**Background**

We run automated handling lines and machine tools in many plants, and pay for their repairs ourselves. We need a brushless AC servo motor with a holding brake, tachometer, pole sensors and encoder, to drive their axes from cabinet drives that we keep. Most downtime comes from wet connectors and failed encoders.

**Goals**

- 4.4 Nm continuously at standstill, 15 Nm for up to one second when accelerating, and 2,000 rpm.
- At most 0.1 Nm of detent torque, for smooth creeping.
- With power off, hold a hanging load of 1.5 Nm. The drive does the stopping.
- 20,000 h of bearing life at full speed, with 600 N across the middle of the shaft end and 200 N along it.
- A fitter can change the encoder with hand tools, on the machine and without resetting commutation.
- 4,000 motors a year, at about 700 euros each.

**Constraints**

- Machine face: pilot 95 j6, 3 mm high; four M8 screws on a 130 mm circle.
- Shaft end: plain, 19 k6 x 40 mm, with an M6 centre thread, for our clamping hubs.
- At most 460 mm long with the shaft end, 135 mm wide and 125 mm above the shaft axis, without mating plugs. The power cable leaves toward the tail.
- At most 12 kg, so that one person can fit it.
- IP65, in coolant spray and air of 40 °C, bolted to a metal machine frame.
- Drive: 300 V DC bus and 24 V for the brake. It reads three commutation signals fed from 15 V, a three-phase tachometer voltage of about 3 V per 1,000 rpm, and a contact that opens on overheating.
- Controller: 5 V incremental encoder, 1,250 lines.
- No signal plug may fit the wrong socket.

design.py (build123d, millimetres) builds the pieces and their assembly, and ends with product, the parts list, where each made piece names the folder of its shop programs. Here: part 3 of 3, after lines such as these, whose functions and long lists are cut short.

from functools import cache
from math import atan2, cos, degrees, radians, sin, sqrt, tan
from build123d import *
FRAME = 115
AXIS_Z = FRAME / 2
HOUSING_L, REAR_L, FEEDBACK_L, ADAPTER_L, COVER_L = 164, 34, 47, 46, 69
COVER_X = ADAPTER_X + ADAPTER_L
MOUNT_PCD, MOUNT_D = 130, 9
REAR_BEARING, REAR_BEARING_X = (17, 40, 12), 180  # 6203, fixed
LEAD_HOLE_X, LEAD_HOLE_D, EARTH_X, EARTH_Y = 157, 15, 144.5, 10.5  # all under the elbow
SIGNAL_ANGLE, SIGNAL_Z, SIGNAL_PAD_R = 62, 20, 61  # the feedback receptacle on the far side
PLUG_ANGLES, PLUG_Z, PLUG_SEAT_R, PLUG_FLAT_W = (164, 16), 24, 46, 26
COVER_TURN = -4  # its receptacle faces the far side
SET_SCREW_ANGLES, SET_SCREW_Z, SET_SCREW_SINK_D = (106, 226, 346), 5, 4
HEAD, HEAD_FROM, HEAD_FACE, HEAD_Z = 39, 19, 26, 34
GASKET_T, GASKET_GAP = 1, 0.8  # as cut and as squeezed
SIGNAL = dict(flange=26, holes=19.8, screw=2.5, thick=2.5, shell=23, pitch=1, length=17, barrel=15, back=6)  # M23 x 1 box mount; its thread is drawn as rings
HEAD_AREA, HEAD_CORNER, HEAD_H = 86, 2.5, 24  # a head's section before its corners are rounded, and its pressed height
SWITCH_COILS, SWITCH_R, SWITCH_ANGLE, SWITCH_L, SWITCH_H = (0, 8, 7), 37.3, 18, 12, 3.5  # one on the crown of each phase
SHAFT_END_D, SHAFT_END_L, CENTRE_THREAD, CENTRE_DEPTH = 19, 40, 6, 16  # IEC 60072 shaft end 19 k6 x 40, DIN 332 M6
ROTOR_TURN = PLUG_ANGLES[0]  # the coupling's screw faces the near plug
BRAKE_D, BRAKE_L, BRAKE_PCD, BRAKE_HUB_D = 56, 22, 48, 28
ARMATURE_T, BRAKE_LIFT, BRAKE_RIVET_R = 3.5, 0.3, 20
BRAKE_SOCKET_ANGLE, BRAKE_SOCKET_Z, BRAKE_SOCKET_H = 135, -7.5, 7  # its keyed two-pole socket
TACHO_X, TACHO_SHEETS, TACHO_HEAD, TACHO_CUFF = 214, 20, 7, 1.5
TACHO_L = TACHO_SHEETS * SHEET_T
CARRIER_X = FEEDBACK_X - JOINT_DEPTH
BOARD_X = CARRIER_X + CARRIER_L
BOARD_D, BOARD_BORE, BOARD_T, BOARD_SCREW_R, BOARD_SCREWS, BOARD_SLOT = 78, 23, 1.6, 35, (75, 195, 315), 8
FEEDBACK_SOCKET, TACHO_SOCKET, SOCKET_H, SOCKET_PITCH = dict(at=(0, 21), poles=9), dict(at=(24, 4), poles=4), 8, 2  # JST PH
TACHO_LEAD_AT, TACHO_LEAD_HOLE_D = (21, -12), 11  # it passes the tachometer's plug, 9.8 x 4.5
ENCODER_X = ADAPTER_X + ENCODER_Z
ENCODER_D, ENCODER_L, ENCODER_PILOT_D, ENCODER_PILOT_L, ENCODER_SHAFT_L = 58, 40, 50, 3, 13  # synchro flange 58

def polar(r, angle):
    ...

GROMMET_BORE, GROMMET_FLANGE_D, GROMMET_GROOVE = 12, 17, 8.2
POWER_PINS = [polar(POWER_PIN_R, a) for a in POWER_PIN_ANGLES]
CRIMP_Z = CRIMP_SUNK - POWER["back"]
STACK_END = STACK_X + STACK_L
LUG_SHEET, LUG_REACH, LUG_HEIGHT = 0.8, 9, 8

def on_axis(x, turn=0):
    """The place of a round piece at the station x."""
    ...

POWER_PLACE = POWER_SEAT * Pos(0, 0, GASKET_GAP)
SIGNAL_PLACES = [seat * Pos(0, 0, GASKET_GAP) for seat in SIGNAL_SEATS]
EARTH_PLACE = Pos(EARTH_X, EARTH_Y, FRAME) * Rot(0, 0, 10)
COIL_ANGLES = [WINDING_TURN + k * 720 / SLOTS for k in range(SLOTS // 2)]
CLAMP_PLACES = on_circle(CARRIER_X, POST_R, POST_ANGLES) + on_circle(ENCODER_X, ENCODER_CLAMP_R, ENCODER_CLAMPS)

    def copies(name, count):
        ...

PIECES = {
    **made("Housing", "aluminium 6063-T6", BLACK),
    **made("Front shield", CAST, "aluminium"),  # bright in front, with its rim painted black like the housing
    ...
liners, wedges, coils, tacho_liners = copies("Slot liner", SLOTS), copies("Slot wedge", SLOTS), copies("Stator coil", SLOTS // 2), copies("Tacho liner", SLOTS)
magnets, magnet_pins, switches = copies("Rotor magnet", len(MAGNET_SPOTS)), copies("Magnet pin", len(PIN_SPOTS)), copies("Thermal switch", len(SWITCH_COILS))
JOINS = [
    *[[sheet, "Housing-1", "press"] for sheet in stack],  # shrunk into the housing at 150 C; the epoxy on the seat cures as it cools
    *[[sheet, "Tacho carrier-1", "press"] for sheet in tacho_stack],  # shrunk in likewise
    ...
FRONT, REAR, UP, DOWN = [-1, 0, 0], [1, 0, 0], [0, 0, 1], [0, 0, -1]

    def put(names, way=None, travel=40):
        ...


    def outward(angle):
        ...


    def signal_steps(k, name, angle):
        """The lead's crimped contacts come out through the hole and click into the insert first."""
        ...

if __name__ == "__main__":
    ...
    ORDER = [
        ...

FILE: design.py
        {"group": "feedback housing", "steps": [put("Feedback housing-1"), put("Joint O-ring-1", FRONT, 10)]},
        put("@feedback housing", REAR, 90), put(copies("Feedback screw", 4), REAR, 65),
        {"group": "adapter", "steps": [put("Encoder adapter-1"), put("Joint O-ring-2", FRONT, 10), put("Cover O-ring-1", REAR, 10)]},
        put("@adapter", REAR, 40),
        *[step for k in range(1, 5) for step in (
            {"group": f"sealed screw {k}", "steps": [put(f"Adapter screw-{k}"), put(f"Screw seal-{k}", FRONT, 25)]}, put(f"@sealed screw {k}", REAR, 70))],
        {"group": "encoder", "steps": [put(["Encoder body-1", "Encoder shaft-1"]), put("Coupling-1", FRONT, 20), put("Coupling screw-2", outward(ROTOR_TURN), 20)]},
        put("@encoder", REAR, 45),
        *[{**put(f"Servo clamp-{k + 1}", REAR, 55), "turn": {"at": list(CLAMP_PLACES[k].position), "axis": REAR, "angle": 180}} for k in (3, 4, 5)],
        put(copies("Clamp screw", 6)[3:], REAR, 60),
        put("Coupling screw-1", outward(ROTOR_TURN), 60),
        *[step for k, a in enumerate(PLUG_ANGLES) for step in (put(f"Plug O-ring-{k + 1}", outward(a), 20), put(f"Side plug-{k + 1}", outward(a), 20))],
        {"group": "cover", "steps": [put("Encoder cover-1"), *signal_steps(1, "Encoder", COVER_TURN)]},
        put("@cover", REAR, 60),  # its lead is plugged into the encoder as it goes on
        *[put(f"Cover screw-{k + 1}", outward(a + COVER_TURN), 15) for k, a in enumerate(SET_SCREW_ANGLES)],
        put("Rating plate-1", [0, -1, 0], 10), put(copies("Drive rivet", 2), [0, -1, 0], 10),
    ]

    def via(point, way):
        return ["stator", list(point), list(way)]

    def spot(x, r, angle):
        y, z = polar(r, angle)
        return x, y, AXIS_Z + z

    def round_at(h, r, angle, sense, rise=0):
        """A point of a lead that runs round the axis, h behind the stack."""
        return via(spot(STACK_END + h, r, angle), (rise, *polar(sense, angle + 90)))

    def cable(d, colour, *through):
        return {"d": d, "finish": f"{colour} rubber", "through": list(through)}

    def from_contact(pin, reach, bend, drop=0):
        """From the barrel of a power contact forward, round a bend and down: the slack lets the receptacle be drawn out."""
        tail = (POWER_PLACE * Pos(*pin, CRIMP_Z)).position
        return [via(tail, FRONT), via(tail + Vector(bend - reach, 0, 0), FRONT), *[via(tail + Vector(-reach, 0, -down), DOWN) for down in (bend, drop) if down]]

    def in_grommet(dx, y, lean=0):
        """Down through the grommet, toward the valley between two heads."""
        return [via((LEAD_HOLE_X + dx - 2, y, FRAME), (0.3, 0, -1)), via((LEAD_HOLE_X + dx, y + lean, FRAME - GROMMET_GROOVE + 1), (0.35, 0.4 * lean, -1))]

    def in_valley(y):
        return via((STACK_END + HEAD_H + 0.5, y, AXIS_Z + 43.8), (1, 0.15 * y, -0.45))

    def coil_start(k, d, sense=1):
        return round_at(22.2 + d / 2, 44, COIL_ANGLES[k] + 33, sense)

    def coil_finish(k, sense=1):
        return round_at(21.8, 45, COIL_ANGLES[k] + 44, sense)

    def at_switch(k, end, sense):
        """On the leading (1) or trailing (-1) end of the switch on coil k."""
        return round_at(HEAD_H + SWITCH_H / 2, SWITCH_R + 0.5, COIL_ANGLES[k] + SWITCH_ANGLE + end * degrees(atan2(SWITCH_L / 2, SWITCH_R)), sense)

    def to_brake(side):
        """Round to the brake's plug, well behind its armature."""
        return [round_at(BRAKE_PLUG + side, 42, BRAKE_SOCKET_ANGLE - 14, 1),
                via(spot(STACK_END + BRAKE_PLUG + side, BRAKE_D / 2 + BRAKE_SOCKET_H, BRAKE_SOCKET_ANGLE), outward(BRAKE_SOCKET_ANGLE + 180))]

    def in_cover(dx, u, v, way):
        """A point behind the encoder, u toward the cover's receptacle."""
        place = on_axis(ENCODER_X + ENCODER_L + dx, COVER_TURN) * Pos(u, v)
        return via(place.position, (place * Pos(way)).position - place.position)

    LANE, BRAKE_PLUG = HEAD_H + 1, REAR_BEARING_X + BRAKE_SOCKET_Z - STACK_END  # behind the stack: the links between the coils, and the brake's plug
    PLUG_TOP = BOARD_X + BOARD_T + SOCKET_H
    lug_top = (EARTH_PLACE * Pos(LUG_REACH, 0, 0.5 + LUG_HEIGHT)).position
    signal_tail = [(place * Pos(0, 0, -SIGNAL["back"] - 2)).position for place in SIGNAL_PLACES]
    on_board = lambda x, at: (x, at[0], AXIS_Z + at[1])

    def tacho_lead(k, colour):
        """From the winding's head through the board, and over to pole k of the socket."""
        start = Vector(TACHO_LEAD_AT) + Vector(1.2 * (k - 1.5), 0)
        end = Vector(TACHO_SOCKET["at"]) + Vector(SOCKET_PITCH * (k - 1.5), 0)
        start, crest, end = [tuple(p) for p in (start, (start + end) / 2, end)]
        return cable(0.9, colour, via(on_board(TACHO_X + TACHO_L + TACHO_HEAD, start), REAR), via(on_board(PLUG_TOP, start), REAR),
                     via(on_board(PLUG_TOP + 8, crest), (0, 0.2, 1)), via(on_board(PLUG_TOP, end), FRONT))

    # Supply rails; the drive, its stop circuit and the brake's relay and varistor are in the cabinet:
    #   300 V DC bus, switched by the drive, 5.2 A continuous and 18 A for a second at most: three 1.5 mm2 leads, power contacts to the coils, which are joined in star
    #   protective earth: a 1.5 mm2 lead, the long middle contact, which is bonded to its shell, to the lug on the housing
    #   24 V DC 0.6 A from the brake relay: two leads, power contacts to the brake's plug; without it the brake holds
    #   24 V DC 10 mA from the drive's temperature input: two leads, power contacts to the three thermal switches, which lie in series
    #   15 V DC 60 mA from the drive: nine cores, feedback receptacle to the sensor board, with three Hall signals and the tachometer's phases and star point
    #   tachometer, 3 V at 1000 rpm: four leads, winding to the sensor board
    #   5 V DC 0.1 A from the controller: eight cores, encoder receptacle to the encoder, with A, B, index and their complements
    # The leads are laced to the winding's rear head, and each is crimped to its contact before the stator goes in.
    CABLES = [
        cable(2.2, "black", *from_contact(POWER_PINS[1], 26, 8), *in_grommet(2.7, 2.3, 0.5), round_at(LANE + 0.5, 44.5, 77, -1, 0.1), coil_start(0, 2.2, -1)),
        cable(2.2, "black", *from_contact(POWER_PINS[2], 26, 8), *in_grommet(3.2, -2.1, -0.5), coil_start(1, 2.2)),
        cable(2.2, "black", *from_contact(POWER_PINS[0], 22, 7), *in_grommet(4.1, 0.1), round_at(LANE + 2.2, 44.5, 101, 1, 0.2),
              round_at(LANE + 2.2, 45.3, 128, 1), coil_start(2, 2.2)),
        cable(2.2, "green", *from_contact((0, 0), 38, 8), via(lug_top + Vector(-9, -3.2, 8), (1, 0.45, -0.25)), via(lug_top, DOWN)),
        *[cable(1.4, colour, *from_contact(POWER_PINS[pin], 32, 7, 20), *in_grommet(0.8, y), in_valley(y), *to_brake(side))
          for colour, pin, y, side in (("red", 4, -1.6, -1), ("blue", 6, -0.1, 1))],
        cable(1.2, "white", *from_contact(POWER_PINS[5], 32, 7, 20), *in_grommet(0.8, 1.3), in_valley(1.3), *[round_at(LANE + 4.5, 41.5, a, -1) for a in (74, 36, 0)],
              round_at(LANE + 3, 45, -40, -1, -0.1), via(spot(STACK_END + LANE + 1.5, 41.3, -49), outward(131)), at_switch(SWITCH_COILS[2], -1, 1)),
        cable(1.2, "white", *from_contact(POWER_PINS[3], 32, 7, 20), *in_grommet(0.8, 2.6), in_valley(2.8), round_at(LANE + 2.5, 40, 74, -1), at_switch(SWITCH_COILS[0], 1, -1)),
        *[cable(1.2, "white", at_switch(a, -1, -1), at_switch(b, 1, -1)) for a, b in zip(SWITCH_COILS, SWITCH_COILS[1:])],
        *[cable(1.4, "brown", coil_finish(k), *[round_at(LANE, 42 + 1.5 * (k % 3), COIL_ANGLES[k] + angle, 1) for angle in (58, 85, 112, 139)], coil_start(k + 3, 1.4))
          for k in range(6)],  # from coil to coil
        *[cable(1.4, "brown", coil_finish(k), round_at(23.4, 46.8, COIL_ANGLES[k] + 66, 1), coil_finish(k + 1)) for k in (6, 7)],  # star point
        *[tacho_lead(k, colour) for k, colour in enumerate(("yellow", "orange", "red", "black"))],
        cable(3.4, "grey", via(on_board(PLUG_TOP, FEEDBACK_SOCKET["at"]), REAR), via(on_board(PLUG_TOP + 13, (10, 29.5)), (0, 0.77, 0.64)),
              via(spot(PLUG_TOP, 43, SIGNAL_ANGLE + 2), FRONT), via(spot(CARRIER_X + 2, 43, SIGNAL_ANGLE + 1), FRONT), via(signal_tail[0], outward(SIGNAL_ANGLE))),
        cable(3.4, "grey", in_cover(5, 12, 8, (0, 1, 0)), in_cover(7, -1, 25, (-1, 0, 0.15)), in_cover(10, -14, 12.5, (0, -1, 0.15)),  # a loop, so that the cover can be drawn off
              in_cover(12, -1, 0, (1, 0, 0)), in_cover(11, 15, 0, (1, 0, -0.15)), via(signal_tail[1], outward(COVER_TURN))),
    ]

    ROTOR = ["Shaft-1", *magnets, *magnet_pins, "End plate-1", "End plate-2", "Rotor band-1", "Front bearing inner ring-1", "Rear bearing inner ring-1", "Circlip-1",
             "Brake key-1", "Brake hub-1", "Sleeve key-1", "Tacho sleeve-1", "Tacho magnet ring-1", "Pole magnet ring-1", "Sleeve nut-1", "Coupling-1",
             "Coupling screw-1", "Coupling screw-2", "Encoder shaft-1"]
    LOAD_POINT = [-SHAFT_END_L / 2, 0, AXIS_Z]

    product = {
        "name": "AC servo motor, 115 mm flange, with brake, tachometer and encoder",
        "yearly": 4000,
        "pieces": PIECES,
        "bodies": {"stator": ["Housing-1"], "rotor": ROTOR, "armature": ["Brake armature-1"]},
        "joins": JOINS,
        "joints": [
            {"name": "shaft", "type": "hinge", "on": "stator", "moves": "rotor", "at": [0, 0, AXIS_Z], "axis": REAR, "after": {"brake": BRAKE_LIFT}},
            {"name": "brake", "type": "slide", "on": "rotor", "moves": "armature", "at": [REAR_BEARING_X - BRAKE_L, 0, AXIS_Z], "axis": FRONT, "range": [0, BRAKE_LIFT]},
        ],
        "stops": [{"joint": "brake", "at": 0, "between": ["Brake armature-1", "Brake body-1"]},
                  {"joint": "brake", "at": BRAKE_LIFT, "between": ["Brake armature-1", "Brake hub-1"]}],
        "drives": [{"joint": "shaft", "by": [coils[0], magnets[0]], "rated": 4.4, "peak": 15, "speed": 2000 * 6, "brake": True},
                   {"joint": "brake", "by": ["Brake body-1", "Brake armature-1"], "rated": 480, "peak": 480, "speed": 10, "with": "shaft"}],  # the magnet's pull; the coil only cancels it, and a spring lifts the armature
        "tools": [{"on": "Shaft-1", "at": LOAD_POINT, "payload_kg": 60}],
        "cables": CABLES,
        "order": ORDER,
        "show": [{"move": {"brake": BRAKE_LIFT}, "seconds": 0.4}, {"move": {"shaft": 360}, "seconds": 2}, {"move": {"shaft": 450}, "seconds": 0.7},
                 {"move": {"shaft": 270}, "seconds": 1}, {"move": {"shaft": 0}, "seconds": 1.5}, {"move": {"brake": 0}, "seconds": 0.4}],
        "carries": [{"on": ["Shaft-1"], "newtons": 600}],
        "stands": False,
        "mounted": ["Front shield-1"],
        "spec": {"grams": 9600,
                 "size": [SHAFT_END_L + COVER_X + COVER_L, FRAME, FRAME + GASKET_GAP + HEAD_Z + HEAD / 2],
                 "mates": [["Front shield-1", f"PCD {MOUNT_PCD}"], ["Shaft-1", f"M{CENTRE_THREAD}"]], "volts": 300, "ip": 65,
                 "watts": 920,  # at the shaft, as standstill torque times top speed
                 "loads": [{"on": "Shaft-1", "newtons": 600, "way": [0, 0, -1], "at": LOAD_POINT},
                           {"on": "Shaft-1", "newtons": 200, "way": REAR, "at": LOAD_POINT}, {"joint": "shaft", "newton_metres": 15}]},
    }
